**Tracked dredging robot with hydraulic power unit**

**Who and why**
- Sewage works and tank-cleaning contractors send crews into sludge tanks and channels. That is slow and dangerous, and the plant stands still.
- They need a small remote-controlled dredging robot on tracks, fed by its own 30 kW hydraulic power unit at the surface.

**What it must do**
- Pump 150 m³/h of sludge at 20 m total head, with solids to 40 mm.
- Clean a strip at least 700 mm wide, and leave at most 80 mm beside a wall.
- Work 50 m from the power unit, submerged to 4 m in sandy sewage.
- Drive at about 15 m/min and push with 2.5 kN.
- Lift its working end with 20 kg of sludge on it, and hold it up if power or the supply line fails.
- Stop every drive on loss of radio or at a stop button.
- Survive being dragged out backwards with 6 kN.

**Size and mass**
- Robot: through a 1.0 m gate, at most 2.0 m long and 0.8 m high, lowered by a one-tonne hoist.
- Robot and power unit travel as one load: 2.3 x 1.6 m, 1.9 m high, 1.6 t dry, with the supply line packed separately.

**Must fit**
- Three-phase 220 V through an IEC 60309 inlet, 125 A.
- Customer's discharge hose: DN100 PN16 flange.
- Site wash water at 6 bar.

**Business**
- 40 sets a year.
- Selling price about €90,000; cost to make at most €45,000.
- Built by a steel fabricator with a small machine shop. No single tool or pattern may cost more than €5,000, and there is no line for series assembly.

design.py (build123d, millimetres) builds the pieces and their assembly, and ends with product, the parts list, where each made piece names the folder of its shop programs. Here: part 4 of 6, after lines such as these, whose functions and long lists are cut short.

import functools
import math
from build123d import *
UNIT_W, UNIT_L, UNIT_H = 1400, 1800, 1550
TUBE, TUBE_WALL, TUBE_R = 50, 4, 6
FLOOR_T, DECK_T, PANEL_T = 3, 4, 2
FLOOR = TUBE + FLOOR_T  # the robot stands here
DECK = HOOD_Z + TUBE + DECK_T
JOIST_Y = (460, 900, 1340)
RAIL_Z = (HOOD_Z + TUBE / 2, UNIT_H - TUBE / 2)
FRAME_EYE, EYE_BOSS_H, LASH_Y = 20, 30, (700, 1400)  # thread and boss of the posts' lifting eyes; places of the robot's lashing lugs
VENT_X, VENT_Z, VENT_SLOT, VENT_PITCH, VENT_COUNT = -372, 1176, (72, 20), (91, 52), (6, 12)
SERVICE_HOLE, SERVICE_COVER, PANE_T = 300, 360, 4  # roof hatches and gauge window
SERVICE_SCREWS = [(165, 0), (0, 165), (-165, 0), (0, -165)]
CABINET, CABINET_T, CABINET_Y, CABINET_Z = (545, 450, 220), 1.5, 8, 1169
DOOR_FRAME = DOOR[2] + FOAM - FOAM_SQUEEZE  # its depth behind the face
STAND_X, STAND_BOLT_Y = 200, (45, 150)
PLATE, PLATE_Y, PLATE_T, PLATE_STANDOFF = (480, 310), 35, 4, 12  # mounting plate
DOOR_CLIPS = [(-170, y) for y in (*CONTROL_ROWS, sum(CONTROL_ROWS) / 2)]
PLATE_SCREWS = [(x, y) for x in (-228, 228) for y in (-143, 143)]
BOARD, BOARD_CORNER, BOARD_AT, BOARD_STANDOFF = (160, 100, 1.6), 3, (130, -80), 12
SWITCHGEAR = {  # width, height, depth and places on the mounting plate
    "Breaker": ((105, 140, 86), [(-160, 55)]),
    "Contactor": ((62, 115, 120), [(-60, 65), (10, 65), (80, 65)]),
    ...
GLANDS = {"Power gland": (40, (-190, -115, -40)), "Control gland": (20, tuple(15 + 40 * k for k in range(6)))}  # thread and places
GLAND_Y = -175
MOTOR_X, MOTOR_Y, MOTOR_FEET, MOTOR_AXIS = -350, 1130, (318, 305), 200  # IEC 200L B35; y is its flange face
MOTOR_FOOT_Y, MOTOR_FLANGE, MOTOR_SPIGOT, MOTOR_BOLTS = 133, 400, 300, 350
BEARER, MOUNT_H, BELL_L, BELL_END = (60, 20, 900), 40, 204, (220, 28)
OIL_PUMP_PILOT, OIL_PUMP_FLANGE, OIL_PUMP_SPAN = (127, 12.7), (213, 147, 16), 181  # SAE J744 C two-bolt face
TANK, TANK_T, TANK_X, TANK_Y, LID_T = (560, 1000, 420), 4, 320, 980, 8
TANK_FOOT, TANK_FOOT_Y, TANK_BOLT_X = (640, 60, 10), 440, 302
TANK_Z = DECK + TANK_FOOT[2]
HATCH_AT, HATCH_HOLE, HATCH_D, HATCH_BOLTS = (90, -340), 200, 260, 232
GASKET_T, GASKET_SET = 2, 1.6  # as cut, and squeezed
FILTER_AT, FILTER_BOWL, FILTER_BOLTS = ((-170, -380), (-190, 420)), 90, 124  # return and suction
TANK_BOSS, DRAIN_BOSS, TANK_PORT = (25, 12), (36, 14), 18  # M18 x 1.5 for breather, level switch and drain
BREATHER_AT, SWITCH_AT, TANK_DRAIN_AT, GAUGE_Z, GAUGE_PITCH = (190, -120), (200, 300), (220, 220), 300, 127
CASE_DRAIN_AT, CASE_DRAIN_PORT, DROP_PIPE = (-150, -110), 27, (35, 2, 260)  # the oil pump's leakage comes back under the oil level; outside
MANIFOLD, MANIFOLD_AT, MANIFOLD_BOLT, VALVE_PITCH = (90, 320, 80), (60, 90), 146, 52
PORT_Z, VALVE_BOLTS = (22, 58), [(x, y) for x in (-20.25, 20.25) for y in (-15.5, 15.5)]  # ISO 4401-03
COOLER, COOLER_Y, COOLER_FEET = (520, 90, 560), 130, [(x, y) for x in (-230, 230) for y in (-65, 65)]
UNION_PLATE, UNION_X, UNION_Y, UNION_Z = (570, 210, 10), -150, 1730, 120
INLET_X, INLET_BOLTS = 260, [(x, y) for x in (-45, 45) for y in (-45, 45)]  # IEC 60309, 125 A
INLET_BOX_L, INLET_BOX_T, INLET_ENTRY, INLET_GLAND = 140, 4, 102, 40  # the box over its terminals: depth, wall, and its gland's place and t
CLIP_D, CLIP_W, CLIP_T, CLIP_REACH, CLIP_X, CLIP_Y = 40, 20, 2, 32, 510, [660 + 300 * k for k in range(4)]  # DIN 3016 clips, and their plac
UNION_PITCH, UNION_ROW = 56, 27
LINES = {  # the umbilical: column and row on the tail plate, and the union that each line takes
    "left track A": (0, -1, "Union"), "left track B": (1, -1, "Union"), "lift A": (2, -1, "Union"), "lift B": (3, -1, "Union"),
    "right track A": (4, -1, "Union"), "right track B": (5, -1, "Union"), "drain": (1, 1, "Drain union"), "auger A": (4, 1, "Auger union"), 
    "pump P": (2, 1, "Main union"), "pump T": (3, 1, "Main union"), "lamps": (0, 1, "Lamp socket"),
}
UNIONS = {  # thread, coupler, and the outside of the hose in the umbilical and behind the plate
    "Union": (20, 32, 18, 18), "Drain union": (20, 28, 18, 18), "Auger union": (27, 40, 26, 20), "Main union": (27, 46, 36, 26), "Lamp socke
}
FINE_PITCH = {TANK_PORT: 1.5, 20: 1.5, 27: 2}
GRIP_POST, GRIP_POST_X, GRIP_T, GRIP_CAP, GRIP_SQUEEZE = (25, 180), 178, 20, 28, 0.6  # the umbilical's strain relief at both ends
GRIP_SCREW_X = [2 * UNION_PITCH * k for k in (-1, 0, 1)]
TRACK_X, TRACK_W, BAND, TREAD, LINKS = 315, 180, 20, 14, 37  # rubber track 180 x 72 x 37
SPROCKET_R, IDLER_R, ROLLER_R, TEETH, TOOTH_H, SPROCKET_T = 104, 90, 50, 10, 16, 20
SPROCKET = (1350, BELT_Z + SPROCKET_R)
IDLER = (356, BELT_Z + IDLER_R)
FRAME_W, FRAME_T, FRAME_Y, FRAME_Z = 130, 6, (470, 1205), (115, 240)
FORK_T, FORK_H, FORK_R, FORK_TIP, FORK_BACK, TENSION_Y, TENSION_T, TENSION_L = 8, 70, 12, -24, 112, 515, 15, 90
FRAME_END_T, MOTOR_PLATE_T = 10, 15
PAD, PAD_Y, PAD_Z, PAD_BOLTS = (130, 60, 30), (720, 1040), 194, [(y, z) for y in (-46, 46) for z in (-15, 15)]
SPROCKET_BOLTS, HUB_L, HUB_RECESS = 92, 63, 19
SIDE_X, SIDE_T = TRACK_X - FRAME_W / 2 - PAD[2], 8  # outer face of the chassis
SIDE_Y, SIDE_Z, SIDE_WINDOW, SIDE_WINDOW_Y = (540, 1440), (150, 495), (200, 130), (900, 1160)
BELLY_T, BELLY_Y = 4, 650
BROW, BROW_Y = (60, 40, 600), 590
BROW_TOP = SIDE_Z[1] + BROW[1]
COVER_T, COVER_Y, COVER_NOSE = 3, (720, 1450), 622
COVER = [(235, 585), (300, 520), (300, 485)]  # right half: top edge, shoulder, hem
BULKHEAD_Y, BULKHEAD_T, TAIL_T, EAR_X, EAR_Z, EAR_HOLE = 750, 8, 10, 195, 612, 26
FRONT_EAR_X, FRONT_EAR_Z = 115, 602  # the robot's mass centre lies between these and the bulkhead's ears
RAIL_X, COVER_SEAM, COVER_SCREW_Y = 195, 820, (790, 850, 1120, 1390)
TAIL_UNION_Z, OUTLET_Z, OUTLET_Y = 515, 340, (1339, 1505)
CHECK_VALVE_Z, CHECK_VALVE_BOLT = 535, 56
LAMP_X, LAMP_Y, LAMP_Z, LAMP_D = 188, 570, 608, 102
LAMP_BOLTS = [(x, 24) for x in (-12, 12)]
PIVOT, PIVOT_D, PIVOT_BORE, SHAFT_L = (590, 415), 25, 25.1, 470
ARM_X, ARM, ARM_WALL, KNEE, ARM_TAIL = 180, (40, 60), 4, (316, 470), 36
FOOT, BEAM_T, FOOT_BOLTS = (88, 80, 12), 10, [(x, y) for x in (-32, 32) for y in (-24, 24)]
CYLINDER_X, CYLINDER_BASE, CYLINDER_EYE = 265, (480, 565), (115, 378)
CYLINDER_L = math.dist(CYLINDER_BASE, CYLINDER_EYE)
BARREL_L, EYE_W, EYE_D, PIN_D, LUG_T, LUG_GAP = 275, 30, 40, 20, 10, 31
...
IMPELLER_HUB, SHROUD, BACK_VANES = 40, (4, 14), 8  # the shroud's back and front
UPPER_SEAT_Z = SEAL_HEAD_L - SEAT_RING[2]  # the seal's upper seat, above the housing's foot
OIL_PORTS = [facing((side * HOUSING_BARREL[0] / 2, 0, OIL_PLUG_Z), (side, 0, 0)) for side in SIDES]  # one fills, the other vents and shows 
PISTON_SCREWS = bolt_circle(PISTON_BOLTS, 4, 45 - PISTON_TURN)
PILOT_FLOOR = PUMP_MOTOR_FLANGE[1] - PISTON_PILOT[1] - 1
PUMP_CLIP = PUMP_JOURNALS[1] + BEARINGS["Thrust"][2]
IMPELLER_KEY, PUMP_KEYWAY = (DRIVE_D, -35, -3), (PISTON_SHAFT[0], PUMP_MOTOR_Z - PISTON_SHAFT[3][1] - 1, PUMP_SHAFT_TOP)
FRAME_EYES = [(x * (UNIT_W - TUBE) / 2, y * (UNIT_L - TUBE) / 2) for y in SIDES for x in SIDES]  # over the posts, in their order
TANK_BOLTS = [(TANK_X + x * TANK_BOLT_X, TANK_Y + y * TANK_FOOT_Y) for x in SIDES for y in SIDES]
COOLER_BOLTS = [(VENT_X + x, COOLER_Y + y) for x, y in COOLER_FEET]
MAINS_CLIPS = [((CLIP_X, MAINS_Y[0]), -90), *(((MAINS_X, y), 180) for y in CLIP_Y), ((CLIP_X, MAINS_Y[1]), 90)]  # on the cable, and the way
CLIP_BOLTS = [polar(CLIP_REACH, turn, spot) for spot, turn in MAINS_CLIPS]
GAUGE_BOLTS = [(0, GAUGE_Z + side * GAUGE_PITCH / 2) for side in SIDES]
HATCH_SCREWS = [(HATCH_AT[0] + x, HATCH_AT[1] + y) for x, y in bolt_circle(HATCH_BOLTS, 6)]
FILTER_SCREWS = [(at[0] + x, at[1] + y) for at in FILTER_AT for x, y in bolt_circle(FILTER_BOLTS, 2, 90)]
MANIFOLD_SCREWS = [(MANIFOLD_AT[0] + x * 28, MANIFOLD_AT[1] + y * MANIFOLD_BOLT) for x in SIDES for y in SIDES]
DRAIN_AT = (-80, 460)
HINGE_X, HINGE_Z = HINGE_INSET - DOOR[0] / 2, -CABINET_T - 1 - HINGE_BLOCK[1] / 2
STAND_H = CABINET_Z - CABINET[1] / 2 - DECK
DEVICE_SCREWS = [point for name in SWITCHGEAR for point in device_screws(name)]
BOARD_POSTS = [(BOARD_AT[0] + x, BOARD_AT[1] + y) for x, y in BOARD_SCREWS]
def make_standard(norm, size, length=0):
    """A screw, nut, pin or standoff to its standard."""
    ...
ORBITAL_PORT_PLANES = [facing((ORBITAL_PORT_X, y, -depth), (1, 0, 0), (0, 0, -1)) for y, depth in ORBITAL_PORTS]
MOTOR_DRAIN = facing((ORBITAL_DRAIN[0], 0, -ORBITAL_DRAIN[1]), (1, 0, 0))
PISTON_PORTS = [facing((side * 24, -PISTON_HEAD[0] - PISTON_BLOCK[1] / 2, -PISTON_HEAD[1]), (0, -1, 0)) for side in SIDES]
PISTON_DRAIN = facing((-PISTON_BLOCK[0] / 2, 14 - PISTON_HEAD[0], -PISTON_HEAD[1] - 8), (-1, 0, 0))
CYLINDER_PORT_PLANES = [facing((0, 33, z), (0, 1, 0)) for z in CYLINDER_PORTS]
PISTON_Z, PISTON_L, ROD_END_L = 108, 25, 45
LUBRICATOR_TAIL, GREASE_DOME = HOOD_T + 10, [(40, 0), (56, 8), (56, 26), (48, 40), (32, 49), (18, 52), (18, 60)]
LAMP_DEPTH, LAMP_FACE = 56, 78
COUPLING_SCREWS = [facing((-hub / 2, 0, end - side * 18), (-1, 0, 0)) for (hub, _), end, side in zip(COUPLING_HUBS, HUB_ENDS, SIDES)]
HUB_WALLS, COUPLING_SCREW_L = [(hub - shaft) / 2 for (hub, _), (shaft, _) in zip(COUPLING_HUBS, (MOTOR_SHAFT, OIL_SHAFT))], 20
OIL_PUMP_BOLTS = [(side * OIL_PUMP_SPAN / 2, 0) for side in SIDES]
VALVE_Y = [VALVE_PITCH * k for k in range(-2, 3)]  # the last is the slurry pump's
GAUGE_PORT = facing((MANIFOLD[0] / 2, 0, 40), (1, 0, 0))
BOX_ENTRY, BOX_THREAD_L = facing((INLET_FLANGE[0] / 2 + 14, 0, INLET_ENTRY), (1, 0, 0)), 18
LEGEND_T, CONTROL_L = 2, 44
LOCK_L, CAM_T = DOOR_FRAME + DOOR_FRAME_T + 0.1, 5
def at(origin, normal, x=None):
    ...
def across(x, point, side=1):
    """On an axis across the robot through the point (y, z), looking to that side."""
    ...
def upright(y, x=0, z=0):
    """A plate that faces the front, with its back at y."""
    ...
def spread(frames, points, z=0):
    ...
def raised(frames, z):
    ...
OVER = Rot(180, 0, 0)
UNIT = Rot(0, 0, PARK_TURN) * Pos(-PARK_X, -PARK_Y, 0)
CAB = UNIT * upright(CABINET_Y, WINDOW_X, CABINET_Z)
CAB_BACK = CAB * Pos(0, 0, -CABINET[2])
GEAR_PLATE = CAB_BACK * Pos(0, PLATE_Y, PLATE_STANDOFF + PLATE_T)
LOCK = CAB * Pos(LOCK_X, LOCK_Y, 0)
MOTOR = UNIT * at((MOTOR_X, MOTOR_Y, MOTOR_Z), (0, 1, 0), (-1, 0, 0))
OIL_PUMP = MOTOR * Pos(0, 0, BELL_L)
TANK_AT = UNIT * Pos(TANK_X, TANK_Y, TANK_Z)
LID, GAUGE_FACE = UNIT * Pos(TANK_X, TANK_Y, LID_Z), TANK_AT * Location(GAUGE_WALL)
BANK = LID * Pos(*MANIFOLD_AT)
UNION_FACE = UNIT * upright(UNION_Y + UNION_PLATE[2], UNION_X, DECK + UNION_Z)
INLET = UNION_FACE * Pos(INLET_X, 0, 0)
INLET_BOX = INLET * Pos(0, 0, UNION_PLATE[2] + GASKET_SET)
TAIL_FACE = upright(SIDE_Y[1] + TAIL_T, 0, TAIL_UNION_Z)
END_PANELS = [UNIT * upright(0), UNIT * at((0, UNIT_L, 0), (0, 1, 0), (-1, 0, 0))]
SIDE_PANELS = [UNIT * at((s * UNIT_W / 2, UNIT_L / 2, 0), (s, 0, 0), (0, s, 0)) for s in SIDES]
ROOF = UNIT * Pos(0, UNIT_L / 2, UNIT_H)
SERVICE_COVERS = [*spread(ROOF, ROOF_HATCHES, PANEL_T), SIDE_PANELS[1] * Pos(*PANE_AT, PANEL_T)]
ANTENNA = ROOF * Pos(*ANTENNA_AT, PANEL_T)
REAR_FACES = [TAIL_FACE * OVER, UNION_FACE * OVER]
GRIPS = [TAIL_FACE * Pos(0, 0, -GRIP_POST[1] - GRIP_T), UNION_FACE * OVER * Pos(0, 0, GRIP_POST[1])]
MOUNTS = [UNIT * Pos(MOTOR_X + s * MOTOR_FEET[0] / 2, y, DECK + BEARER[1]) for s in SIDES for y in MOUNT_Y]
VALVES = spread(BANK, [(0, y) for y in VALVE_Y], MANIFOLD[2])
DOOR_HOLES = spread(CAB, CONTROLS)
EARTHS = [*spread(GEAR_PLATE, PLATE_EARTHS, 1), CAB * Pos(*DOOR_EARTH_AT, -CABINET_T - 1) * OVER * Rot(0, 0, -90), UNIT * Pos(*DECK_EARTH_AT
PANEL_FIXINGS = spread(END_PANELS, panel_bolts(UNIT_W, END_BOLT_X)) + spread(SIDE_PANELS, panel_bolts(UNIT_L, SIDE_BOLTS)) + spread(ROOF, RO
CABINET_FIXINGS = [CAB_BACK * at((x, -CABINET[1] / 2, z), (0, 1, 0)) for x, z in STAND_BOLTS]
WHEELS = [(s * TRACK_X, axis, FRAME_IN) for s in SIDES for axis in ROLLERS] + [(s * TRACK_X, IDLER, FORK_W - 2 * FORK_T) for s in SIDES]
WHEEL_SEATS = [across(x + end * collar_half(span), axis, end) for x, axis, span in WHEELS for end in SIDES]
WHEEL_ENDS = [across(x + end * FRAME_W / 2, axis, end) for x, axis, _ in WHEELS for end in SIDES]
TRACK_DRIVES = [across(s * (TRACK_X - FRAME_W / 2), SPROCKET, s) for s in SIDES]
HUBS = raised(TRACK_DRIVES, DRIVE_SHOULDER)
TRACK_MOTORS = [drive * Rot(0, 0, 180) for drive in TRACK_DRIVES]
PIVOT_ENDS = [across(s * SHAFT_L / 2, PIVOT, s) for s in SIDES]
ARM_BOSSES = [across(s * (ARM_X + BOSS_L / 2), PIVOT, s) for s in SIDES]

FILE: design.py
FEET = spread(BEVEL, [(s * ARM_X, 0) for s in SIDES], BEAM_T)
BARRELS = [at((s * CYLINDER_X, *CYLINDER_BASE), (0, *polar(1, heading(CYLINDER_BASE, CYLINDER_EYE)))) for s in SIDES]
PINS = [across(s * (CYLINDER_X + LUG_GAP / 2 + LUG_T), axis, -s) for axis in (CYLINDER_BASE, CYLINDER_EYE) for s in SIDES]
LUG_X = [s * CYLINDER_X + x for s in SIDES for x in (-LUG_GAP / 2 - LUG_T, LUG_GAP / 2)]
LAMPS = [upright(LAMP_Y, s * LAMP_X, LAMP_Z) for s in SIDES]
LAMP_FEET = [Pos(s * LAMP_X, LAMP_Y, BROW_TOP) for s in SIDES]
CHECK_VALVE = at((0, BULKHEAD_Y + BULKHEAD_T, CHECK_VALVE_Z), (0, 1, 0), (-1, 0, 0))
SHOULDERS = [Location(shoulder_plane(s)) * Pos(0, 0, CLAMP[2]) for s in SIDES]
WATER_CLAMPS = spread(SHOULDERS, [(0, y) for y in WATER_CLAMP_Y])
WINGS = {s: HEAD * Location(guard_wing(s)) for s in SIDES}
SCRAPER_FACE = HEAD * upright(HOOD_BACK - HOOD_T, 0, SCRAPER_V)
AUGER_AXIS = [HEAD * across(0, (0, 0), s) for s in SIDES]
AUGER_MOTOR = HEAD * Pos(0, 0, CASE_TOP) * OVER
SPRAY = HEAD * Pos(0, SPRAY_U, SPRAY_V)
SPRAY_CLAMPS = [SPRAY * Pos(s * SPRAY_CLAMP_X, 0, 0) * Rot(0, 0, 90) for s in SIDES]
SPRAY_BAR = SPRAY * Rot(-SPRAY_AIM, 0, 0)
SOCKETS = [SPRAY_BAR * Pos(x, 0, 0) * OVER for x in NOZZLE_X]
SHELF, ROOF_PLATE = Pos(0, PUMP_Y, SHELF_Z), Pos(0, PUMP_Y, ROOF_Z)
WEAR_PLATE = SHELF * Pos(0, 0, PUMP_FLANGE_T + SPIGOT_L) * OVER
HOUSING, PUMP_SHAFT = ROOF_PLATE * Pos(0, 0, WEB_T), ROOF_PLATE * Pos(0, 0, -1)
MOTOR_SEAT = HOUSING * Pos(0, 0, HOUSING_L)
PISTON_FACE = MOTOR_SEAT * Pos(0, 0, PUMP_MOTOR_FLANGE[1])
PUMP_MOTOR = PISTON_FACE * Rot(0, 0, -PISTON_TURN) * OVER
CARRIERS = raised([AUGER_AXIS[0] * Rot(0, 0, 180), AUGER_AXIS[1]], WHEEL_X[1])

GREASE_BLOCKS = [HEAD * at((s * CASE / 2, LUBRICATOR_U, HOOD_TOP - HOOD_T), (0, 0, 1), (s, 0, 0)) for s in SIDES]
TAIL_TIPS = [upright(PUMP_Y + NOZZLE_L, BRANCH_X, VOLUTE_Z), at((0, OUTLET_Y[0], OUTLET_Z), (0, 1, 0), (-1, 0, 0))]  # each looks along its hose tail
BEARING_PLACES = {
    "Wheel": WHEEL_SEATS, "Pinion": raised(HEAD, PINION_V[1]), "Socket": raised(HEAD, SOCKET_BEARING_V), "Carrier": CARRIERS, "Hub": raised(AUGER_AXIS, AUGER_X[1] - HUB_SEAT_L),
    "Lower": raised(HOUSING, LOWER_BEARING_Z), "Thrust": raised(HOUSING, THRUST_BEARING_Z),
}
RINGS = ("inner ring", "outer ring")


def keys_at(frame, seat, sides=BOTH_SIDES):
    return raised([frame * side for side in sides], seat[1])


def unions(kind):
    """On the tail plate first, then on the power unit; both look to the rear."""
    return [face * Pos(*union_at(line, flip)) * OVER for face, flip in ((TAIL_FACE, 1), (UNION_FACE, -1)) for line in LINES if LINES[line][2] == kind]


def flights(side):
    return [AUGER_AXIS[side > 0] * Pos(0, 0, FLIGHT_X + k * AUGER_PITCH / 2) * Rot(0, 0, 180 * (k + 1)) for k in range(3)]


PLACES = {
    # frame and panels
    "Post": [UNIT * Pos(x * (UNIT_W - TUBE) / 2, UNIT_L / 2 + y * (UNIT_L - TUBE) / 2) * Rot(0, 0, turn) for x, y, turn in ((-1, -1, 180), (1, -1, 270), (-1, 1, 90), (1, 1, 0))],
    "Joist": [UNIT * Pos(0, y, z) for z, ys in ((TUBE / 2, (TUBE / 2, UNIT_L - TUBE / 2, *JOIST_Y)), (RAIL_Z[0], JOIST_Y), (RAIL_Z[1], JOIST_Y[1:2])) for y in ys],
    "End rail": [UNIT * Pos(0, y, z) * Rot(0, 0, turn) for z in RAIL_Z for y, turn in ((TUBE / 2, 0), (UNIT_L - TUBE / 2, 180))],
    **{name: [UNIT * Pos(s * (UNIT_W - TUBE) / 2, UNIT_L / 2, z) * Rot(0, 0, 90 * s) for s in SIDES] for name, z in (("Sill", TUBE / 2), ("Side rail", RAIL_Z[0]), ("Roof rail", RAIL_Z[1]))},
    "Floor plate": [UNIT * Pos(0, 0, TUBE)],
    "Deck": [UNIT * Pos(0, 0, DECK - DECK_T)],
    "Eye boss": spread(ROOF, FRAME_EYES), "Frame eye": spread(ROOF, FRAME_EYES, PANEL_T),
    "Lashing lug": [UNIT * across(s * (UNIT_W - TUBE) / 2 - LUG_T / 2, (y, FLOOR)) for s in SIDES for y in LASH_Y],
    "Front panel": END_PANELS[:1], "Rear panel": END_PANELS[1:], "Side panel": SIDE_PANELS[:1], "Gauge panel": SIDE_PANELS[1:], "Roof": [ROOF],
    "Roof hatch": SERVICE_COVERS[:2], "Gauge pane": SERVICE_COVERS[2:], "Hatch rivet nut": spread(SERVICE_COVERS, SERVICE_SCREWS),
    "Wing screw": spread(SERVICE_COVERS[:2], SERVICE_SCREWS, PANEL_T) + spread(SERVICE_COVERS[2:], SERVICE_SCREWS, PANE_T),
    "Antenna": [ANTENNA], "Antenna nut": raised(ANTENNA * OVER, PANEL_T),
    "Panel bolt": raised(PANEL_FIXINGS, PANEL_T), "Rivet nut": PANEL_FIXINGS + CABINET_FIXINGS + spread(UNIT, COOLER_BOLTS + CLIP_BOLTS, DECK),
    "Union plate": [UNION_FACE],
    "Mains inlet": [INLET * OVER], "Inlet screw": spread(INLET * OVER, INLET_BOLTS, 8),
    "Inlet gasket": raised(INLET, UNION_PLATE[2]), "Inlet box": [INLET_BOX], "Inlet gland": [INLET_BOX * Location(BOX_ENTRY)],
    "Mains clip": [UNIT * Pos(*spot, DECK) * Rot(0, 0, turn) for spot, turn in MAINS_CLIPS], "Clip bolt": spread(UNIT, CLIP_BOLTS, DECK + CLIP_T),
    **{kind: unions(kind) for kind in UNIONS},
    "Grip post": (GRIP_POSTS := spread(REAR_FACES, [(s * GRIP_POST_X, 0) for s in SIDES])), "Grip bar screw": raised(GRIP_POSTS, GRIP_POST[1] + GRIP_T),
    "Grip bar": GRIPS, "Main grip cap": GRIPS, "Small grip cap": GRIPS,
    "Grip cap screw": spread([grip * Location(grip_edge(row, UNION_ROW + GRIP_CAP)) for grip in GRIPS for row in SIDES], [(x, 0) for x in GRIP_SCREW_X]),
    # oil supply
    "Motor bearer": [UNIT * Pos(MOTOR_X + s * MOTOR_FEET[0] / 2, JOIST_Y[1], DECK) for s in SIDES],
    "Rubber mount": MOUNTS, "Mount nut": raised(MOUNTS, MOUNT_H + 25),
    "Electric motor": [MOTOR], "Electric rotor": [MOTOR], "Jaw coupling": [MOTOR], "Coupling hub": [MOTOR], "Bell housing": [MOTOR], "Oil pump": [OIL_PUMP], "Oil pump shaft": [OIL_PUMP],
    "Coupling screw": [MOTOR * Location(face.offset(COUPLING_SCREW_L - wall)) for face, wall in zip(COUPLING_SCREWS, HUB_WALLS)],
    "Bell bolt": spread(MOTOR * OVER, bolt_circle(MOTOR_BOLTS, 4, 45), 15),
    "Oil pump bolt": spread(OIL_PUMP, OIL_PUMP_BOLTS, OIL_PUMP_FLANGE[2]),
    "Cooler": [UNIT * Pos(VENT_X, COOLER_Y, DECK)], "Cooler bolt": spread(UNIT, COOLER_BOLTS, DECK + 5),
    "Tank body": [TANK_AT], "Tank end": [TANK_AT * upright(y) for y in (-TANK[1] / 2, TANK[1] / 2 + TANK_T)], "Tank baffle": [TANK_AT * upright(TANK_T / 2, 0, TANK_T)], "Tank lid": [LID],
    "Drop pipe": spread(LID, [CASE_DRAIN_AT], -LID_T),
    "Tank foot": spread(TANK_AT, [(0, s * TANK_FOOT_Y) for s in SIDES], -TANK_FOOT[2]),
    "Tank bolt": spread(UNIT, TANK_BOLTS, TANK_Z), "Tank nut": [place * OVER for place in spread(UNIT, TANK_BOLTS, DECK - DECK_T)],
    "Hatch gasket": spread(LID, [HATCH_AT]), "Hatch": spread(LID, [HATCH_AT], GASKET_SET),
    "Lid bolt": spread(LID, HATCH_SCREWS, GASKET_SET + LID_T) + spread(LID, FILTER_SCREWS, 10),
    "Return filter": spread(LID, FILTER_AT[:1]), "Suction filter": spread(LID, FILTER_AT[1:]), "Breather": spread(LID, [BREATHER_AT]),
    "Tank boss": spread(GAUGE_FACE, GAUGE_BOLTS, -TANK_T), "Level gauge": spread(GAUGE_FACE, [(0, GAUGE_Z)]), "Gauge bolt": spread(GAUGE_FACE, GAUGE_BOLTS, 18), "Level switch": spread(LID, [SWITCH_AT]),
    "Drain boss": spread(TANK_AT, [TANK_DRAIN_AT]), "Drain valve": [TANK_AT * Pos(*TANK_DRAIN_AT, -DRAIN_BOSS[1]) * OVER],
    "Manifold": [BANK], "Manifold screw": spread(LID, MANIFOLD_SCREWS, MANIFOLD[2]), "Pressure gauge": [BANK * Location(GAUGE_PORT)],
    "Auger valve": VALVES[:1], "Track valve": VALVES[1:4:2], "Lift valve": VALVES[2:3], "Pump valve": VALVES[4:], "Valve screw": spread(VALVES, VALVE_BOLTS, 42),
    # control cabinet
    "Cabinet shell": [CAB_BACK], "Cabinet front": [CAB], "Door": [CAB], "Door frame": raised(CAB, -DOOR_FRAME), "Door seal": raised(CAB, -DOOR_FRAME),
    "Cabinet stand": spread(CAB_BACK, [(s * STAND_X, -(CABINET[1] + STAND_H) / 2) for s in SIDES]),
    "Cabinet screw": raised(CABINET_FIXINGS, CABINET_T),
    "Hinge block": [CAB * at((HINGE_X, s * (CABINET[1] / 2 - CABINET_T), HINGE_Z), (0, s, 0), (s, 0, 0)) for s in SIDES],
    "Hinge pin": [CAB * at((HINGE_X, s * (CABINET[1] / 2 - 30), HINGE_Z), (0, s, 0)) for s in SIDES],
    "Lock body": [LOCK], "Lock spindle": [LOCK], "Lock cam": raised(LOCK, -LOCK_L), "Cam washer": raised(LOCK * OVER, LOCK_L + CAM_T), "Cam screw": raised(LOCK * OVER, LOCK_L + CAM_T + 1),
    "Legend holder": DOOR_HOLES[:9], "Legend card": spread(DOOR_HOLES[:9], [(0, 20.5)], LEGEND_T), "Stop plate": DOOR_HOLES[9:],
    **{name: raised([DOOR_HOLES[k] for k in chosen], LEGEND_T) for name, chosen in (("Red lamp", [0]), ("Green lamp", [1, 2]), ("Selector", [3, 4]), ("Start button", [5, 7, 8]), ("Stop button", [6]), ("Emergency stop", [9]))},
    "Control nut": raised([place * OVER for place in (*DOOR_HOLES, LOCK)], CABINET_T),
    "Plate standoff": spread(CAB_BACK * Pos(0, PLATE_Y, 0), PLATE_SCREWS), "Mounting plate": [GEAR_PLATE], "Plate screw": spread(GEAR_PLATE, PLATE_SCREWS),
    **{name: spread(GEAR_PLATE, places) for name, (_, places) in SWITCHGEAR.items()},
    "Device screw": spread(GEAR_PLATE, DEVICE_SCREWS, 4),
    "Earth lug": EARTHS, "Lock washer": raised(EARTHS, 1.5), "Earth stud": raised(EARTHS, -1), "Earth nut": raised(EARTHS, 2.5),
    "Cable clamp": [CAB * Pos(x, y, -CABINET_T) * OVER for x, y in DOOR_CLIPS],
    "Board standoff": spread(GEAR_PLATE, BOARD_POSTS, -PLATE_T), "Valve board": spread(GEAR_PLATE, [BOARD_AT], BOARD_STANDOFF - PLATE_T),
    "Board screw": spread(GEAR_PLATE, BOARD_POSTS, BOARD_STANDOFF - PLATE_T + BOARD[2]),
    **{name: [CAB_BACK * Pos(x, GLAND_Y, 0) * OVER for x in places] for name, (_, places) in GLANDS.items()},
    **{f"{name} nut": spread(CAB_BACK, [(x, GLAND_Y) for x in places], CABINET_T) for name, (_, places) in GLANDS.items()},
    # track units
    "Track": [Pos(s * TRACK_X, *SPROCKET) for s in SIDES],
    "Track frame": [Pos(s * TRACK_X, 0, 0) for s in SIDES],
    "Frame end": [upright(FRAME_Y[1] + FRAME_END_T, s * TRACK_X, sum(FRAME_Z) / 2) for s in SIDES],
    "Motor plate": [across(s * (TRACK_X - FRAME_W / 2) - MOTOR_PLATE_T * (s < 0), SPROCKET) for s in SIDES],
    "Tension plate": [upright(TENSION_Y + TENSION_T, s * TRACK_X, IDLER[1]) for s in SIDES],
    "Frame pad": [across(s * (TRACK_X - FRAME_W / 2), (y, PAD_Z), -s) for s in SIDES for y in PAD_Y],
    "Fork": [Pos(s * TRACK_X, *IDLER) for s in SIDES],
    "Tension screw": [at((s * TRACK_X, IDLER[0] + FORK_BACK + TENSION_L, IDLER[1]), (0, 1, 0)) for s in SIDES],
    "Tension nut": [at((s * TRACK_X, TENSION_Y + TENSION_T, IDLER[1]), (0, 1, 0)) for s in SIDES],
    **{name: [across(x, axis) for x, axis, _ in WHEELS[:8]] for name in ("Roller", "Roller axle")},
    **{name: [across(x, axis) for x, axis, _ in WHEELS[8:]] for name in ("Idler", "Idler axle")},
    **{f"{name} {race}": places for name, places in BEARING_PLACES.items() for race in RINGS},
    "Wheel seal": raised(WHEEL_SEATS, BEARING_20[2]), "Seal sleeve": raised(WHEEL_SEATS, BEARING_20[2]),
    "Roller bolt": WHEEL_ENDS[:16], "Idler washer": WHEEL_ENDS[16:], "Idler bolt": raised(WHEEL_ENDS[16:], 2),
    "Sprocket hub": HUBS, "Sprocket": raised(HUBS, HUB_L - SPROCKET_T),
    **{name: spread(HUBS, bolt_circle(SPROCKET_BOLTS, 6, 30), z) for name, z in (("Sprocket washer", HUB_L), ("Sprocket bolt", HUB_L + WEDGE_T))},
    "Track bolt": spread([across(s * (SIDE_X - SIDE_T), (y, PAD_Z), -s) for s in SIDES for y in PAD_Y], PAD_BOLTS),
    # hydraulic motors: left track, right track, auger; pump
    "Track motor": TRACK_MOTORS, "Auger motor": [AUGER_MOTOR], "Orbital shaft": TRACK_DRIVES, "Auger motor shaft": [AUGER_MOTOR], "Piston motor": [PUMP_MOTOR], "Piston shaft": [PISTON_FACE * OVER],
    "Motor screw": spread([motor * OVER for motor in TRACK_MOTORS], bolt_circle(ORBITAL_BOLTS, 4, 45), DRIVE_FLANGE_T),
    "Piston screw": spread(PISTON_FACE, PISTON_SCREWS, PISTON_FLANGE[1]),
    "Cartridge screw": spread(AUGER_MOTOR * OVER, bolt_circle(ORBITAL_BOLTS, 4, 45), DRIVE_FLANGE_T),
    "Hose end": [motor * Location(port) for motor in TRACK_MOTORS for port in ORBITAL_PORT_PLANES] + [PUMP_MOTOR * Location(PISTON_DRAIN), LID * Pos(*DRAIN_AT)],
    "Main hose end": [PUMP_MOTOR * Location(port) for port in PISTON_PORTS] + [LID * Pos(*CASE_DRAIN_AT)],
    "Motor elbow": [AUGER_MOTOR * Location(port) for port in ORBITAL_PORT_PLANES], "Port screw": [AUGER_MOTOR * Location(MOTOR_DRAIN)],
    # end washers: sprockets, pivot shaft, impeller
    "End washer": (WASHERS := [*raised(HUBS, HUB_L - HUB_RECESS), *PIVOT_ENDS, PUMP_SHAFT * OVER * Pos(0, 0, IMPELLER_HUB)]),
    "Wedge washer": raised(WASHERS, WASHER[1]), "End screw": raised(WASHERS, WASHER[1] + WEDGE_T),
    # chassis
    "Chassis side": [across(x, (0, 0)) for x in (-SIDE_X, SIDE_X - SIDE_T)],
    "Cross beam": [across(0, (y, SIDE_Z[0] + TUBE / 2)) for y in PAD_Y],
    "Belly plate": [Pos(0, BELLY_Y, SIDE_Z[0] - BELLY_T)],
    "Brow beam": [across(0, (BROW_Y, BROW_TOP - BROW[1] / 2))],
    "Cylinder lug": [across(x, CYLINDER_BASE) for x in LUG_X], "Lifting ear": [across(s * FRONT_EAR_X, (BROW_Y, FRONT_EAR_Z)) for s in SIDES],
    "Pivot boss": PIVOT_ENDS, "Pivot shaft": [across(0, PIVOT)],
    "Bulkhead": [upright(BULKHEAD_Y + BULKHEAD_T)], "Tail plate": [upright(SIDE_Y[1] + TAIL_T)],
    "Cover rail": [Pos(s * RAIL_X, BULKHEAD_Y + BULKHEAD_T, COVER[0][1] - COVER_T) for s in SIDES],
    "Outlet pipe": TAIL_TIPS[1:], "Outlet flange": [upright(OUTLET_Y[1], 0, OUTLET_Z)],
    "Tow lug": [Pos(0, SIDE_Y[1] + TAIL_T, SIDE_Z[0] + 25)],
    "Check valve": [CHECK_VALVE], "Check valve screw": spread(CHECK_VALVE, [(s * CHECK_VALVE_BOLT, 0) for s in SIDES], 40),
    "Front cover": [Pos()], "Cover": [Pos()], "Notch trim": [Pos()], "Edge trim": [Pos(0, COVER_SEAM - 1, COVER[0][1])], "Grommet": spread(Location(NOSE), GROMMETS),
    "Cover bolt": [Pos(s * RAIL_X, y, COVER[0][1]) for s in SIDES for y in COVER_SCREW_Y],
    "Lamp bracket": LAMP_FEET, "Bracket screw": spread(LAMP_FEET, LAMP_BOLTS, 3),
    "Small rivet nut": spread(LAMP_FEET, LAMP_BOLTS) + spread(WATER_CLAMPS, [(s * CLAMP_BOLT, 0) for s in SIDES], -CLAMP[2]),
    "Lamp body": LAMPS, "Lamp lenses": raised(LAMPS, LAMP_DEPTH - 10), "Lamp face": raised(LAMPS, LAMP_DEPTH - 8), "Lamp nut": raised([lamp * OVER for lamp in LAMPS], 3),
    "Water pipe": [shoulder * at((0, WATER_PIPE_Y[0], 0), (0, 1, 0)) for shoulder in SHOULDERS],
    "Pipe hose end": [shoulder * upright(WATER_PIPE_Y[0]) for shoulder in SHOULDERS],
    "Water coupling": [shoulder * at((0, WATER_PIPE_Y[1], 0), (0, 1, 0)) for shoulder in SHOULDERS],
    "Pipe clamp": WATER_CLAMPS + [clamp * OVER for clamp in WATER_CLAMPS],
    "Clamp screw": spread(WATER_CLAMPS + SPRAY_CLAMPS, [(s * CLAMP_BOLT, 0) for s in SIDES], CLAMP[2]),
    # lift
    "Forearm": [at((s * ARM_X, *ARM_FOOT), (0, *polar(1, FORE_SLOPE)), (-1, 0, 0)) for s in SIDES],
    "Rear arm": [at((s * ARM_X, *KNEE), (0, *polar(1, REAR_SLOPE)), (-1, 0, 0)) for s in SIDES],
    "Arm foot": FEET, "Foot screw": spread(FEET, FOOT_BOLTS, FOOT[2]), "Arm boss": ARM_BOSSES, "Arm bush": ARM_BOSSES,
    "Cylinder barrel": BARRELS, "Piston rod": raised(BARRELS, CYLINDER_L), "Rod end": [rod * OVER for rod in raised(BARRELS, CYLINDER_L)],
    "Cylinder pin": PINS, "Pin circlip": raised(PINS, PIN_GRIP),
    "Banjo": [barrel * Location(port) * Rot(0, 0, 90 + s * (90 - turn)) for s, barrel in zip(SIDES, BARRELS) for port, turn in zip(CYLINDER_PORT_PLANES, BANJO_TURNS)],
    # head
    "Guard": [HEAD], "Hood": [HEAD], "Head beam": [BEVEL], "Hood rib": [HEAD * across(s * CYLINDER_X, (0, 0)) for s in SIDES],
    "Grease block": GREASE_BLOCKS,
    "Grease union": [block * Pos(GREASE_X - CASE / 2, 0, -GREASE_BLOCK[2]) * OVER for block in GREASE_BLOCKS] + [carrier * Location(GREASE_PORT) for carrier in CARRIERS],
    "Guard screw": [place for s in SIDES for place in spread(WINGS[s], guard_bolts(s))],
    "Guard bar": spread(list(WINGS.values()), [(0, GUARD_BOLT_S)], -GUARD_T),
    "Guard tab": [place for s in SIDES for place in spread(WINGS[s], guard_bolts(s)[-2:], -GUARD_T)],
    "End plate": [HEAD * across(x, (0, 0)) for x in (-HEAD_W / 2, HEAD_IN / 2)],
    "Head lug": [HEAD * across(x, HEAD_EYE) for x in LUG_X],
    "Scraper": [SCRAPER_FACE],
    "Scraper screw": spread(SCRAPER_FACE, (SCRAPER_BOLTS := [(x, SCRAPER_BOLT_V - SCRAPER_V) for x in SCRAPER_BOLT_X]), SCRAPER[2]),
    "Scraper nut": [place * OVER for place in spread(SCRAPER_FACE, SCRAPER_BOLTS, -HOOD_T)],
    "Gear case": [HEAD], "Gear drum": AUGER_AXIS[1:], "Case top": raised(HEAD, CASE_V[1]), "Case stay": [HEAD * at((0, CASE / 2, STAY_V), (0, 0, 1), (0, 1, 0))],
    "Filler plug": [HEAD * Location(FILLER_FACE)], "Drain plug": [AUGER_AXIS[1] * Location(DRAIN_FACE)],
    "Cartridge": raised(HEAD, CASE_TOP), "Pinion shaft": [HEAD], "Bevel pinion": [HEAD], "Auger shaft": AUGER_AXIS[1:], "Bevel wheel": AUGER_AXIS[1:],
    "Carrier": CARRIERS, "Carrier screw": spread(AUGER_AXIS, CARRIER_SCREWS, DRUM_W / 2 + CARRIER_FLANGE), "Carrier shim": raised(CARRIERS, BEARINGS["Carrier"][2] + END_PLAY / 2),
    "Oil seal": raised(CARRIERS, OIL_SEAL_Z), "Wear sleeve": raised(AUGER_AXIS, SHAFT_SLEEVE_X) + raised(AUGER_AXIS, HUB_SLEEVE_X),
    # the outer seals are open toward the slurry, whose pressure shuts their lips
    "Carrier seal": [face * OVER for face in raised(CARRIERS, CARRIER_L)], "Hub seal": [face * OVER for face in raised(AUGER_AXIS, AUGER_X[1] - SHIELD_T)],
    "Pinion circlip": raised(HEAD, PINION_CLIP), "Pump circlip": raised(PUMP_SHAFT, PUMP_CLIP),
    "Wheel key": keys_at(AUGER_AXIS[1], WHEEL_KEY), "Key": keys_at(HEAD, PINION_KEY) + keys_at(PUMP_SHAFT, IMPELLER_KEY, BOTH_SIDES[:1]),
    "Drive hub": raised(AUGER_AXIS, AUGER_X[0]), "Auger tube": raised(AUGER_AXIS, AUGER_X[0] + AUGER_COLLARS[0]), "Bearing hub": raised(AUGER_AXIS, AUGER_X[1]),
    "Left flight": flights(-1), "Right flight": flights(1), "Seal cup": raised(AUGER_AXIS, AUGER_X[1]), "Hub cap": raised(AUGER_AXIS, AUGER_X[1] - AUGER_COLLARS[1]),
    "Trunnion": raised(AUGER_AXIS, HEAD_W / 2), "Trunnion bolt": spread(AUGER_AXIS, bolt_circle(TRUNNION_BOLTS, 4, 45), HEAD_W / 2 + TRUNNION_FLANGE[1]),
    "Grease nipple": [end * Location(NIPPLE_SEAT) for end in raised(AUGER_AXIS, HEAD_W / 2)], "Auger screw": [axis * Location(auger_screw_face(AUGER_SCREW_SEAT)) for axis in AUGER_AXIS],
    "Grease can": [HEAD * Pos(-LUBRICATOR_X, LUBRICATOR_U, HOOD_TOP)], "Lubricator drive": [HEAD * Pos(-LUBRICATOR_X, LUBRICATOR_U, HOOD_TOP + 29)],
    "Grease cup": [HEAD * Pos(LUBRICATOR_X, LUBRICATOR_U, HOOD_TOP)],
    "Spray bracket": spread(SPRAY, [(s * SPRAY_CLAMP_X, 0) for s in SIDES], -CLAMP[2]), "Spray clamp": SPRAY_CLAMPS + [clamp * OVER for clamp in SPRAY_CLAMPS],
    "Spray bar": [SPRAY_BAR], "Nozzle socket": SOCKETS, "Nozzle": raised(SOCKETS, SOCKET_L),
    "Spray elbow": [SPRAY * at((s * SPRAY_L / 2, 0, 0), (s, 0, 0), (0, *polar(1, 40))) for s in SIDES],
    # slurry pump
    "Duct": [Pos(0, 0, SHELF_Z - SHELF_T)], "Duct end": [upright(DUCT_END + DUCT_T, 0, SHELF_Z - SHELF_T)], "Shelf": [SHELF],

    "Shelf screw": spread(SHELF * OVER, SHELF_BOLTS, SHELF_T), "Dowel": spread(SHELF, DOWELS, -SHELF_T),
    "Wear plate": [WEAR_PLATE], "Volute": [Pos(0, PUMP_Y, VOLUTE_Z)], "Back plate": [ROOF_PLATE], "O-ring": raised([WEAR_PLATE, ROOF_PLATE], SPIGOT_L - 10),
    "Casing screw": spread(ROOF_PLATE, bolt_circle(PUMP_BOLTS, 6), SPIGOT_L + PUMP_FLANGE_T) + spread(ROOF_PLATE * OVER, bolt_circle(HOUSING_BOLTS, 4, 45), -9),
    "Pump housing": [HOUSING], "Oil plug": [HOUSING * Location(port.offset(-0.5)) for port in OIL_PORTS], "Pump shaft": [PUMP_SHAFT], "Impeller": [PUMP_SHAFT * OVER],
    "Impeller shim": [PUMP_SHAFT], "Motor flange": [MOTOR_SEAT], "Flange screw": spread(MOTOR_SEAT, bolt_circle(FLANGE_SCREWS, 6), PILOT_FLOOR),
    "Seal seat": [ROOF_PLATE * Pos(0, 0, SEAT_TOP) * OVER, HOUSING * Pos(0, 0, UPPER_SEAT_Z)], "Seat ring": raised(ROOF_PLATE, SEAT_TOP), "Seal head": raised(ROOF_PLATE, SEAT_TOP),
    "Housing ring": raised(HOUSING, HOUSING_GROOVE[1] / 2),
    "Hose cuff": raised(TAIL_TIPS, CUFF_L / 2), "Hose clamp": [tip * Pos(0, 0, (BEAD_W + BEAD_PITCH) / 2 + 1 + k * BEAD_PITCH) for tip in TAIL_TIPS for k in range(2)],
}

STANDARD = {  # standard, size, length
    "Panel bolt": ("ISO4017", 8, 20), "Inlet screw": ("ISO4762", 6, 35), "Mount nut": ("ISO7040", 16), "Bell bolt": ("ISO4017", 16, 35), "Oil pump bolt": ("ISO4762", 16, 40),
    "Cooler bolt": ("ISO4017", 8, 20), "Tank bolt": ("ISO4017", 12, 30), "Tank nut": ("ISO7040", 12), "Lid bolt": ("ISO4017", 8, 20), "Coupling screw": ("ISO4026", 8, COUPLING_SCREW_L),
    "Manifold screw": ("ISO4762", 8, 90), "Valve screw": ("ISO4762", 5, 50), "Cabinet screw": ("ISO4017", 8, 16), "Hinge pin": ("ISO2338", 6, 30),
    "Cam washer": ("ISO7089", 5), "Cam screw": ("ISO4762", 5, 10), "Plate standoff": ("STANDOFF", 6, PLATE_STANDOFF), "Plate screw": ("ISO4762", 6, 12), "Device screw": ("ISO7045", 4, 8),
    "Board standoff": ("STANDOFF", 3, BOARD_STANDOFF), "Board screw": ("ISO7045", 3, 6), "Tension screw": ("ISO4017", 16, TENSION_L), "Tension nut": ("ISO4032", 16),
    "Roller bolt": ("ISO4017", 10, 25), "Idler washer": ("ISO7089", 10), "Idler bolt": ("ISO4017", 10, 35), "Sprocket bolt": ("ISO4762", 10, 35), "Track bolt": ("ISO4017", 12, 30),
    "Motor screw": ("ISO4762", 10, 25), "End screw": ("ISO4762", 8, 20), "Check valve screw": ("ISO4762", 6, 50), "Cover bolt": ("ISO4017", 8, 16), "Bracket screw": ("ISO4762", 6, 16),
    "Lamp nut": ("ISO7040", 10), "Clamp screw": ("ISO4762", 6, 45), "Foot screw": ("ISO4762", 8, 20), "Guard screw": ("ISO4762", 8, 12), "Scraper screw": ("ISO10642", 8, 25),
    "Scraper nut": ("ISO7040", 8), "Carrier screw": ("ISO4762", 6, 20), "Trunnion bolt": ("ISO4017", 8, 16), "Shelf screw": ("ISO4762", 8, 30), "Casing screw": ("ISO4762", 8, 20),
    "Cartridge screw": ("ISO4762", 10, 35), "Earth nut": ("ISO4032", 6), "Piston screw": ("ISO4762", 12, 35), "Flange screw": ("ISO10642", 6, 20),
    "Dowel": ("ISO2338", *DOWEL), "Grip bar screw": ("ISO4762", 10, 35), "Grip cap screw": ("ISO4762", 8, 45), "Auger screw": ("ISO4762", 10, 60), "Clip bolt": ("ISO4017", 8, 16),
}


def copies(name, piece=None):
    piece = piece or make_standard(*STANDARD[name])
    return [place * piece for place in PLACES[name]]


# ======================================================================== Materials, finishes and bought parts

GREEN, YELLOW, GREY, WHITE, BLACK, BLUE = "#62c80a paint", "#f2ae00 paint", "#4f5f70 paint", "#dcdde4 paint", "#202224 paint", "#1f8fdc paint"
S235, S355, SHEET, STAINLESS, SHAFTING = "mild steel S235", "structural steel S355", "steel DC01", "stainless steel 304", "alloy steel 42CrMo4"

MADE = {name: (material, finish) for material, finish, names in (
    (S235, GREY, ("Post", "Eye boss", "Lashing lug", "Joist", "End rail", "Sill", "Side rail", "Roof rail", "Floor plate", "Deck", "Union plate", "Motor bearer", "Cabinet stand")),
    (SHEET, YELLOW, ("Front panel", "Rear panel", "Side panel", "Gauge panel", "Roof", "Roof hatch")),
    ("acrylic", "clear", ("Gauge pane",)),
    (S235, BLACK, ("Tank body", "Tank end", "Tank boss", "Drain boss", "Tank baffle", "Tank lid", "Drop pipe", "Tank foot", "Hatch", "Grip post", "Grip bar", "Main grip cap", "Small grip cap")),
    ("rubber NBR", "black rubber", ("Hatch gasket", "Inlet gasket")),
    (SHEET, WHITE, ("Cabinet shell", "Cabinet front", "Door frame", "Door")),
    (S235, WHITE, ("Hinge block",)),
    ("galvanised steel DX51D", "zinc steel", ("Mounting plate",)),
    ("FR4", "green", ("Valve board",)),
    (S235, GREEN, ("Track frame", "Frame end", "Motor plate", "Tension plate", "Frame pad", "Cross beam", "Belly plate", "Bulkhead", "Cover rail", "Outlet pipe", "Outlet flange", "Tow lug",
                   "Front cover", "Cover", "Guard", "Hood", "Hood rib", "Grease block", "Head beam", "Guard bar", "Guard tab", "End plate", "Gear case", "Case top",
                   "Case stay", "Auger tube", "Bearing hub", "Left flight", "Right flight", "Spray bracket", "Duct", "Duct end", "Shelf")),
    (S355, GREEN, ("Chassis side", "Brow beam", "Cylinder lug", "Lifting ear", "Pivot boss", "Forearm", "Rear arm", "Arm foot", "Arm boss", "Head lug", "Fork", "Tail plate", "Gear drum")),
    ("steel C45", GREEN, ("Carrier", "Cartridge", "Drive hub", "Back plate", "Pump housing", "Motor flange")),
    ("steel C45", BLACK, ("Roller", "Idler")),
    (SHAFTING, BLACK, ("Sprocket hub",)),
    ("steel C45", "blackened steel", ("Roller axle", "Idler axle")),
    ("wear steel 450 HB", BLACK, ("Sprocket",)),
    ("wear steel 450 HB", GREEN, ("Scraper",)),
    (SHAFTING, "blackened steel", ("Pinion shaft", "Auger shaft")),
    (SHAFTING, "zinc steel", ("Cylinder pin",)),
    ("hardened shaft steel", "chrome", ("Pivot shaft",)),
    ("stainless steel 316", "stainless steel", ("Pump shaft",)),
    ("stainless steel 420", "stainless steel", ("Seal sleeve", "Wear sleeve")),
    (STAINLESS, "stainless steel", ("End washer", "Lamp bracket", "Water pipe", "Spray bar", "Nozzle socket", "Trunnion", "Seal cup", "Seat ring")),
    ("phosphor bronze", "bronze", ("Arm bush",)),
    ("cast iron", GREEN, ("Volute",)),
    ("alloy steel 42CrMo4", GREEN, ("Impeller", "Wear plate")),
) for name in names}


def thread(male, size, start, end, pitch=None, plane=Plane.XY):
    return {"male": male, "d": size, "pitch": pitch or (PITCH | FINE_PITCH).get(size, 1.5), "from": list(plane.from_local_coords((0, 0, start))), "to": list(plane.from_local_coords((0, 0, end)))}


def ports(planes, size, depth, pitch=None):
    return [thread(False, size, 0, -depth, pitch, plane) for plane in planes]


def bought(name, material, finish, grams=None, threads=None):
    return {"bought": name, "material": material, "finish": finish, **({"grams": grams} if grams else {}), **({"threads": threads} if threads else {})}


TRACK_MOTOR, AUGER_DRIVE = "orbital hydraulic motor 200 cm3, 16 MPa, 400 N m", "orbital hydraulic motor 100 cm3, 16 MPa, 210 N m"
PISTON, BEVEL_SET = "bent-axis hydraulic piston motor 45 cm3, 16 MPa, 2000 rpm", "module 5, case-hardened and lapped, with two keyways"
CYLINDER, MAINS_MOTOR = "double-acting hydraulic cylinder 40/25 x 120, 16 MPa", "three-phase motor IEC 200L B35, 220 V 30 kW 1470 rpm"
TANDEM_PUMP = "tandem axial-piston pump 63 + 36 cm3, 16 MPa, SAE C flange and keyed shaft, a load-sensing regulator on each section, common case drain, total power control at 29 kW"
WORK_LAMP, LOCK_NAME = "LED work lamp 24 V 18 W IP68", "quarter-turn cabinet lock 22 mm"
PUMP_SEAL, LUBRICATOR = "double mechanical seal 30 mm, silicon carbide", "automatic lubricator 60 ml"
ZINC, INOX = "zinc steel", "stainless steel"
OPERATOR = [thread(True, 22, 0, -14, 1)]

BOUGHT = {
    "Mains inlet": bought("appliance inlet IEC 60309, 3P+E 125 A 250 V IP67", "PA6", "#2456b0 plastic", 900),
    "Inlet box": bought("back box IP67 114 x 114 x 140, with M40x1.5 entry and four M6 brass inserts", "PC V0", "#c8c8c4 plastic", 450,
                        ports([facing((x, y, 0), (0, 0, -1)) for x, y in INLET_BOLTS], 6, BOX_THREAD_L) + ports([BOX_ENTRY], INLET_GLAND, 10)),
    "Inlet gland": bought("cable gland M40x1.5 IP68 with strain relief, for 22 to 32 mm", "PA6", "black plastic", threads=[thread(True, INLET_GLAND, 0, -10)]),
    "Mains clip": bought("rubber-lined cable clamp DIN 3016, 32 x 20", "steel", ZINC, 45),
    **{name: bought(f"bulkhead union M{UNIONS[name][0]}x{FINE_PITCH[UNIONS[name][0]]} {kind}", "steel", ZINC, threads=[thread(True, UNIONS[name][0], 0, -12)]) for name, kind in (
        ("Union", "for 10 mm hose, with self-sealing coupler ISO 16028 size 10"), ("Drain union", "for 10 mm hose, with self-sealing coupler ISO 7241-A size 10"),
        ("Auger union", "for 13 mm hose, with self-sealing coupler ISO 16028 size 16 for 19 mm hose"), ("Main union", "for 19 mm hose, with self-sealing coupler ISO 16028 size 19 for 25 mm hose"))},
    "Lamp socket": bought("bulkhead connector M20x1.5 with its plug, 3 poles 24 V 10 A IP68, keyed", "brass", "nickel", threads=[thread(True, 20, 0, -12)]),
    "Rubber mount": bought("anti-vibration mount 70 x 40, M16 studs", "rubber NR", "black rubber", 450, [thread(True, 16, 0, -18), thread(True, 16, MOUNT_H, MOUNT_H + 47)]),
    "Electric motor": bought(MAINS_MOTOR, "cast iron", "#3c5a78 paint", 230000),
    "Electric rotor": bought(MAINS_MOTOR, "steel", "steel"),
    "Jaw coupling": bought("jaw coupling hub size 55 with spider, 410 N m, bore 55, keyway 16", "steel", "blackened steel", 4000, ports(COUPLING_SCREWS[:1], 8, HUB_WALLS[0])),
    "Coupling hub": bought("jaw coupling hub size 55, bore 31.75, keyway 7.94", "steel", "blackened steel", 3000, ports(COUPLING_SCREWS[1:], 8, HUB_WALLS[1])),
    "Bell housing": bought("bell housing 400 to SAE C", "aluminium", "aluminium", 8000, ports([facing((x, y, 22), (0, 0, 1)) for x, y in bolt_circle(MOTOR_BOLTS, 4, 45)], 16, 22) + ports([facing((x, y, BELL_L), (0, 0, 1)) for x, y in OIL_PUMP_BOLTS], 16, BELL_END[1])),
    "Oil pump": bought(TANDEM_PUMP, "cast iron", BLACK, 40000),
    "Oil pump shaft": bought(TANDEM_PUMP, "steel", "steel"),
    "Cooler": bought("air-oil cooler 150 L/min with thermostat and fan 220 V 180 W, blowing out through the front vent", "aluminium", "#3a2a20 paint", 28000),
    "Return filter": bought("tank-top return filter 160 L/min, 20 micron, with clogging indicator and filling cap", "aluminium", "aluminium", 3200),
    "Suction filter": bought("tank-top suction filter 160 L/min, 100 micron", "aluminium", "aluminium", 3200),
    "Breather": bought("tank breather M18x1.5", "steel", "chrome", 300, [thread(True, 18, 0, -10)]),
    "Level gauge": bought("oil level and temperature gauge, 127 mm centres", "PA6", "black plastic", 200),
    "Gauge bolt": bought("hollow bolt M10x35 with seals, for the level gauge", "steel", ZINC, threads=[thread(True, 10, 0, -35)]),
    "Drain valve": bought("ball valve M18x1.5 with hose tail and cap", "brass", "nickel", threads=[thread(True, TANK_PORT, 0, -12)]),
    "Level switch": bought("oil level and temperature switch M18x1.5, 24 V 1 A, opens at low level or 70 C", "brass", "brass", 180, [thread(True, TANK_PORT, 0, -10)]),
    "Wing screw": bought("wing screw DIN 316 M8x16", INOX, INOX, threads=[thread(True, 8, 0, -16)]),
    "Antenna": bought("roof antenna 433 MHz, M12 stud, with coaxial plug", "ABS", "black plastic", 60, [thread(True, 12, 0, -18, 1)]),
    "Antenna nut": bought("thin nut M12x1", "brass", "nickel", threads=[thread(False, 12, 0, 6, 1)]),
    "Frame eye": bought("lifting eye bolt DIN 580 M20", "steel", ZINC, 450, [thread(True, FRAME_EYE, 0, -30, 2.5)]),
    "Manifold": bought("load-sensing manifold NG6, five stations in two circuits, with section compensators, shuttle valves and a vented LS port for each circuit, a 16 mm cartridge valve 200 L/min and two relief valves 16 MPa", "steel", "blackened steel", 16000,
                       ports([facing((x, y + at, MANIFOLD[2]), (0, 0, 1)) for at in VALVE_Y for x, y in VALVE_BOLTS], 5, 12) + ports([GAUGE_PORT], 14, 14)),
    "Pressure gauge": bought("pressure gauge 63 mm, 25 MPa", INOX, INOX, 220, [thread(True, 14, 0, -12)]),
    **{name: bought(f"proportional solenoid valve NG6 4/3, {spool}, 24 V 19 W", "cast iron", BLACK, 2100)
       for name, spool in (("Track valve", "closed centre, 6 L/min"), ("Lift valve", "ports to tank in the centre, 4 L/min"), ("Auger valve", "closed centre, 22 L/min"))},
    "Pump valve": bought("solenoid valve NG6 4/2, pilot of the cartridge valve, 24 V 30 W", "cast iron", BLACK, 1600),
    "Door seal": bought("self-adhesive foam door seal 10 x 10", "foam", "black rubber"),
    **{name: bought(f"blind rivet nut M{size}, flush head", "steel", ZINC, threads=[thread(False, size, 0, -RIVET_NUT[size][1])]) for name, size in (("Rivet nut", 8), ("Small rivet nut", 6))},
    "Hatch rivet nut": bought("blind rivet nut M8, flush head, for 2 mm sheet", "steel", ZINC, threads=[thread(False, 8, 0, -RIVET_NUT[8][1])]),
    "Grommet": bought("cable grommet 24 mm for 3 mm sheet", "rubber EPDM", "black rubber"),
    **{name: bought(f"wedge lock washer DIN 25201 M{size}", "steel", ZINC) for name, size in (("Wedge washer", 8), ("Sprocket washer", 10))},
    **{name: bought("self-adhesive edge trim for 3 mm sheet", "rubber EPDM", "black rubber") for name in ("Notch trim", "Edge trim")},
    "Lock body": bought(LOCK_NAME, "zinc", "chrome", 70, [thread(True, 22, 0, 1 - LOCK_L, 1)]),
    "Lock spindle": bought(LOCK_NAME, "zinc", "#1e8a78 paint", 25, [thread(False, 5, 0.2 - LOCK_L - CAM_T, 12 - LOCK_L - CAM_T)]), "Lock cam": bought(LOCK_NAME, "steel", ZINC),
    "Legend holder": bought("legend holder 22 mm", "PA6", "#242c48 plastic"),
    "Legend card": bought("legend card 25 x 10", "PVC", "white plastic"),
    "Red lamp": bought("pilot lamp 22 mm, LED 24 V 0.5 W, red", "PC", "#c8203c plastic", 20, OPERATOR),
    "Green lamp": bought("pilot lamp 22 mm, LED 24 V 0.5 W, green", "PC", "#14966e plastic", 20, OPERATOR),
    "Selector": bought("selector switch 22 mm, two positions, 230 V 6 A", "PA6", "#2c3450 plastic", 45, OPERATOR),
    "Start button": bought("push button 22 mm, 1 NO, 230 V 6 A, green", "PA6", "#14966e plastic", 40, OPERATOR),
    "Stop button": bought("push button 22 mm, 1 NC, 230 V 6 A, red", "PA6", "#d8384c plastic", 40, OPERATOR),
    "Emergency stop": bought("emergency-stop button 22 mm, latching, 40 mm mushroom head, 1 NC, 230 V 6 A, red", "PA6", "#d8384c plastic", 60, OPERATOR),
    "Stop plate": bought("emergency-stop plate 60 mm, yellow", "PVC", "#f0c020 plastic"),
    "Control nut": bought("ring nut M22x1", "PA6", "black plastic", threads=[thread(False, 22, 0, 6, 1)]),
    "Breaker": bought("moulded-case circuit breaker, 3 poles 220 V 125 A, with phase monitor and earth-leakage release", "PBT-GF30 V0", "#c8c8c4 plastic", 1400),
    "Control breaker": bought("miniature circuit breaker, 3 poles 220 V 6 A", "PBT-GF30 V0", "#c8c8c4 plastic", 350),
    "Starter timer": bought("star-delta timer relay 24 V 2 W", "PBT-GF30 V0", "#c8c8c4 plastic", 150),
    "Contactor": bought("contactor 3 poles 220 V 65 A, coil 24 V 5 W, auxiliary contacts 1 NO and 1 NC", "PBT-GF30 V0", "#505458 plastic", 900),
    "Power supply": bought("power supply 220 V to 24 V 240 W, fused", "aluminium", "aluminium", 1000),
    "Overload relay": bought("thermal overload relay 48 to 65 A", "PBT-GF30 V0", "#505458 plastic", 400),
    "Radio receiver": bought("radio remote-control receiver 24 V 5 W with antenna socket, 8 pulsed outputs, 2 switched outputs and stop relay, sold with its hand-held transmitter, whose levers spring back to stop", "ABS", "#f0c020 plastic", 300),
    "Earth lug": bought("ring cable lug M6 for the earth wire", "copper", "tin"), "Lock washer": bought("toothed lock washer DIN 6798 M6", "spring steel", ZINC),
    "Earth stud": bought("earthing weld stud M6x12, flange 14", "steel", "copper", threads=[thread(True, 6, 1, 12)]), "Cable clamp": bought("self-adhesive cable clamp 6 mm", "PA6", "white plastic"),
    **{name: bought(f"cable gland M{size}x1.5", "PA6", "black plastic", threads=[thread(True, size, 0, -10)]) for name, (size, _) in GLANDS.items()},
    **{f"{name} nut": bought(f"gland lock nut M{size}x1.5", "PA6", "black plastic", threads=[thread(False, size, 0, 6)]) for name, (size, _) in GLANDS.items()},
    "Track": bought("rubber track 180 x 72 x 37, steel cords and inserts, open between the inserts", "rubber NR", "#2c2d30 rubber", 24000),
    **{name: {"bought": "BEARING 6204"} for name in ("Wheel inner ring", "Wheel outer ring")},
    **{f"{name} {race}": bought(kind, "steel", "steel", grams) for name, kind, masses in (
        ("Pinion", "cylindrical roller bearing NUP206", (70, 150)), ("Socket", "ball bearing 6008-2RS, greased for life", (60, 130)), ("Carrier", "ball bearing 6207", (90, 200)),
        ("Hub", "self-aligning ball bearing 2206-2RS C3", (80, 180)), ("Lower", "ball bearing 6307-2RS C3", (140, 320)), ("Thrust", "double-row angular contact ball bearing 3210-2RS", (210, 470)),
    ) for race, grams in zip(RINGS, masses)},
    **{name: bought(f"shim ring DIN 988 {size}x{SHIM_T}", INOX, INOX) for name, size in (("Carrier shim", "56x72"), ("Impeller shim", "25x35"))},
    "Hub cap": bought("sealing cap 30 x 6", "rubber NBR", "black rubber"),
    "Wheel seal": bought("mud seal 25x47x7, triple lip, grease-packed", "rubber NBR", "black rubber"),
    **{name: bought("shaft seal DIN 3760 A 40x55x7, with stainless garter", "rubber NBR", "black rubber") for name in ("Carrier seal", "Hub seal")},
    "Oil seal": bought("duo shaft seal 40x55x8, two lips back to back", "rubber NBR", "black rubber"),
    "Track motor": bought(TRACK_MOTOR, "cast iron", BLACK, 7200, ports(ORBITAL_PORT_PLANES, 18, 14)),
    "Auger motor": bought(AUGER_DRIVE, "cast iron", BLUE, 6400, ports(ORBITAL_PORT_PLANES, 18, 14) + ports([MOTOR_DRAIN], 14, 12)),
    "Port screw": bought("sealing screw DIN 910 M14x1.5, yellow zinc", "steel", "brass", threads=[thread(True, 14, 0, -10)]),
    **{name: bought(kind, "steel", "steel", 600, ports([top(DRIVE_L)], 8, 18)) for name, kind in (("Orbital shaft", TRACK_MOTOR), ("Auger motor shaft", AUGER_DRIVE))},
    "Piston motor": bought(PISTON, "cast iron", "#45444a paint", 13500, ports(PISTON_PORTS, 27, 14, 2) + ports([PISTON_DRAIN], 18, 14)),
    "Piston shaft": bought(PISTON, "steel", "steel"),
    "Hose end": bought("hose end M18x1.5 for 10 mm hose", "steel", ZINC, threads=[thread(True, 18, 0, -12)]),
    "Main hose end": bought("hose end M27x2 for 19 mm hose", "steel", ZINC, threads=[thread(True, 27, 0, -12, 2)]),
    "Motor elbow": bought("hose end 90 degrees M18x1.5 for 13 mm hose", "steel", ZINC, threads=[thread(True, 18, 0, -12)]),
    "Banjo": bought("banjo hose end M14x1.5 for 6 mm hose", "steel", "brass", threads=[thread(True, 14, 0, -9)]),
    "Check valve": bought("dual pilot-operated check valve 16 MPa, stainless", INOX, INOX, 1700),
    "Lamp body": bought(WORK_LAMP, INOX, INOX, 650, [thread(True, 10, 0, -20)]), "Lamp face": bought(WORK_LAMP, "PC", "black plastic", 40), "Lamp lenses": bought(WORK_LAMP, "PC", "clear", 20),
    "Pipe hose end": bought("cutting-ring hose end 18L", INOX, INOX), "Water coupling": bought("cutting-ring quick coupling plug 18L", INOX, INOX), "Spray elbow": bought("cutting-ring hose end 18L, 90 degrees", INOX, INOX),
    "Pipe clamp": bought("pipe clamp half DIN 3015-1, 18 mm, black", "PA6", "black plastic"), "Spray clamp": bought("pipe clamp half DIN 3015-1, 18 mm, green", "PP", "#3c9488 plastic"),
    "Cylinder barrel": bought(CYLINDER, "steel", GREEN, 2400, ports(CYLINDER_PORT_PLANES, 14, 10)),
    "Piston rod": bought(CYLINDER, "steel", "chrome", 850, [thread(True, 16, -ROD_END_L, 22 - ROD_END_L, 1.5)]),
    "Rod end": bought("hydraulic rod end, 20 mm eye, M16x1.5", "steel", "#1670b0 paint", threads=ports([top(ROD_END_L)], 16, 25, 1.5)),
    **{name: bought(f"circlip DIN 471 {shaft}x{CIRCLIPS[shaft][2]}", "spring steel", "blackened steel") | {"flexible": True} for name, shaft in (("Pin circlip", 20), ("Pinion circlip", 25), ("Pump circlip", 50))},
    "Bevel pinion": bought(f"bevel pinion 15 teeth, bore 25, {BEVEL_SET}", "case-hardening steel 16MnCr5", "blackened steel"),
    "Bevel wheel": bought(f"bevel wheel 30 teeth, bore 40, {BEVEL_SET}", "case-hardening steel 16MnCr5", "blackened steel"),
    **{name: bought(f"parallel key DIN 6885 A {size}, tempered", SHAFTING, "steel") for name, size in (("Wheel key", "12x8x40"), ("Key", "8x7x32"))},
    "Filler plug": bought("filler and level plug M18x1.5 with sealed relief valve 0.3 bar", INOX, INOX, threads=[thread(True, CASE_PLUG, 0, -10)]),
    "Drain plug": bought("magnetic drain plug DIN 906 M18x1.5", INOX, INOX, threads=[thread(True, CASE_PLUG, 0, -10)]),
    "Oil plug": bought("taper plug DIN 906 M10x1", INOX, INOX, threads=[thread(True, SMALL_PORT[0], 0, -SMALL_PORT[2], SMALL_PORT[1])]),
    "Grease nipple": bought("grease nipple DIN 71412 A M10x1", INOX, INOX, threads=[thread(True, SMALL_PORT[0], 0, -5.5, SMALL_PORT[1])]),
    "Grease union": bought("push-in union M6 for 6 mm grease tube", "brass", "nickel", threads=[thread(True, 6, 0, -6)]),
    "Grease can": bought(f"cartridge for {LUBRICATOR}", "PA6", "#e0b814 plastic", 110, [thread(True, 10, 0, -LUBRICATOR_TAIL), thread(False, 24, 29, 22)]),
    "Lubricator drive": bought(f"spring drive for {LUBRICATOR}", INOX, INOX, 90, [thread(True, 24, 0, -6)]),
    "Grease cup": bought("spring grease cup 100 ml", "PC", "#c09a10 plastic", 160, [thread(True, 10, 0, -LUBRICATOR_TAIL)]),
    "Nozzle": bought("flat-jet nozzle M8, 2 mm", INOX, INOX, threads=[thread(True, 8, 0, -7)]),
    "Hose cuff": bought("corrugated slurry hose DN100, 6 bar, bend radius 200: its end", "rubber NR", "black rubber"), "Hose clamp": bought("heavy hose clamp 113 to 121", INOX, INOX),
    "O-ring": {"bought": "ORING 222x3.5", "material": "rubber NBR"}, "Housing ring": {"bought": "ORING 128x3", "material": "rubber NBR"},
    "Seal seat": bought(f"seat in rubber cup for {PUMP_SEAL}", INOX, INOX, 60), "Seal head": bought(f"twin head of {PUMP_SEAL}", INOX, INOX, 190),
}


TAPPED = {"Tension plate": {"threads": [thread(False, 16, 0, TENSION_T)]}, "Eye boss": {"threads": [thread(False, FRAME_EYE, 0, -EYE_BOSS_H, 2.5)]}}
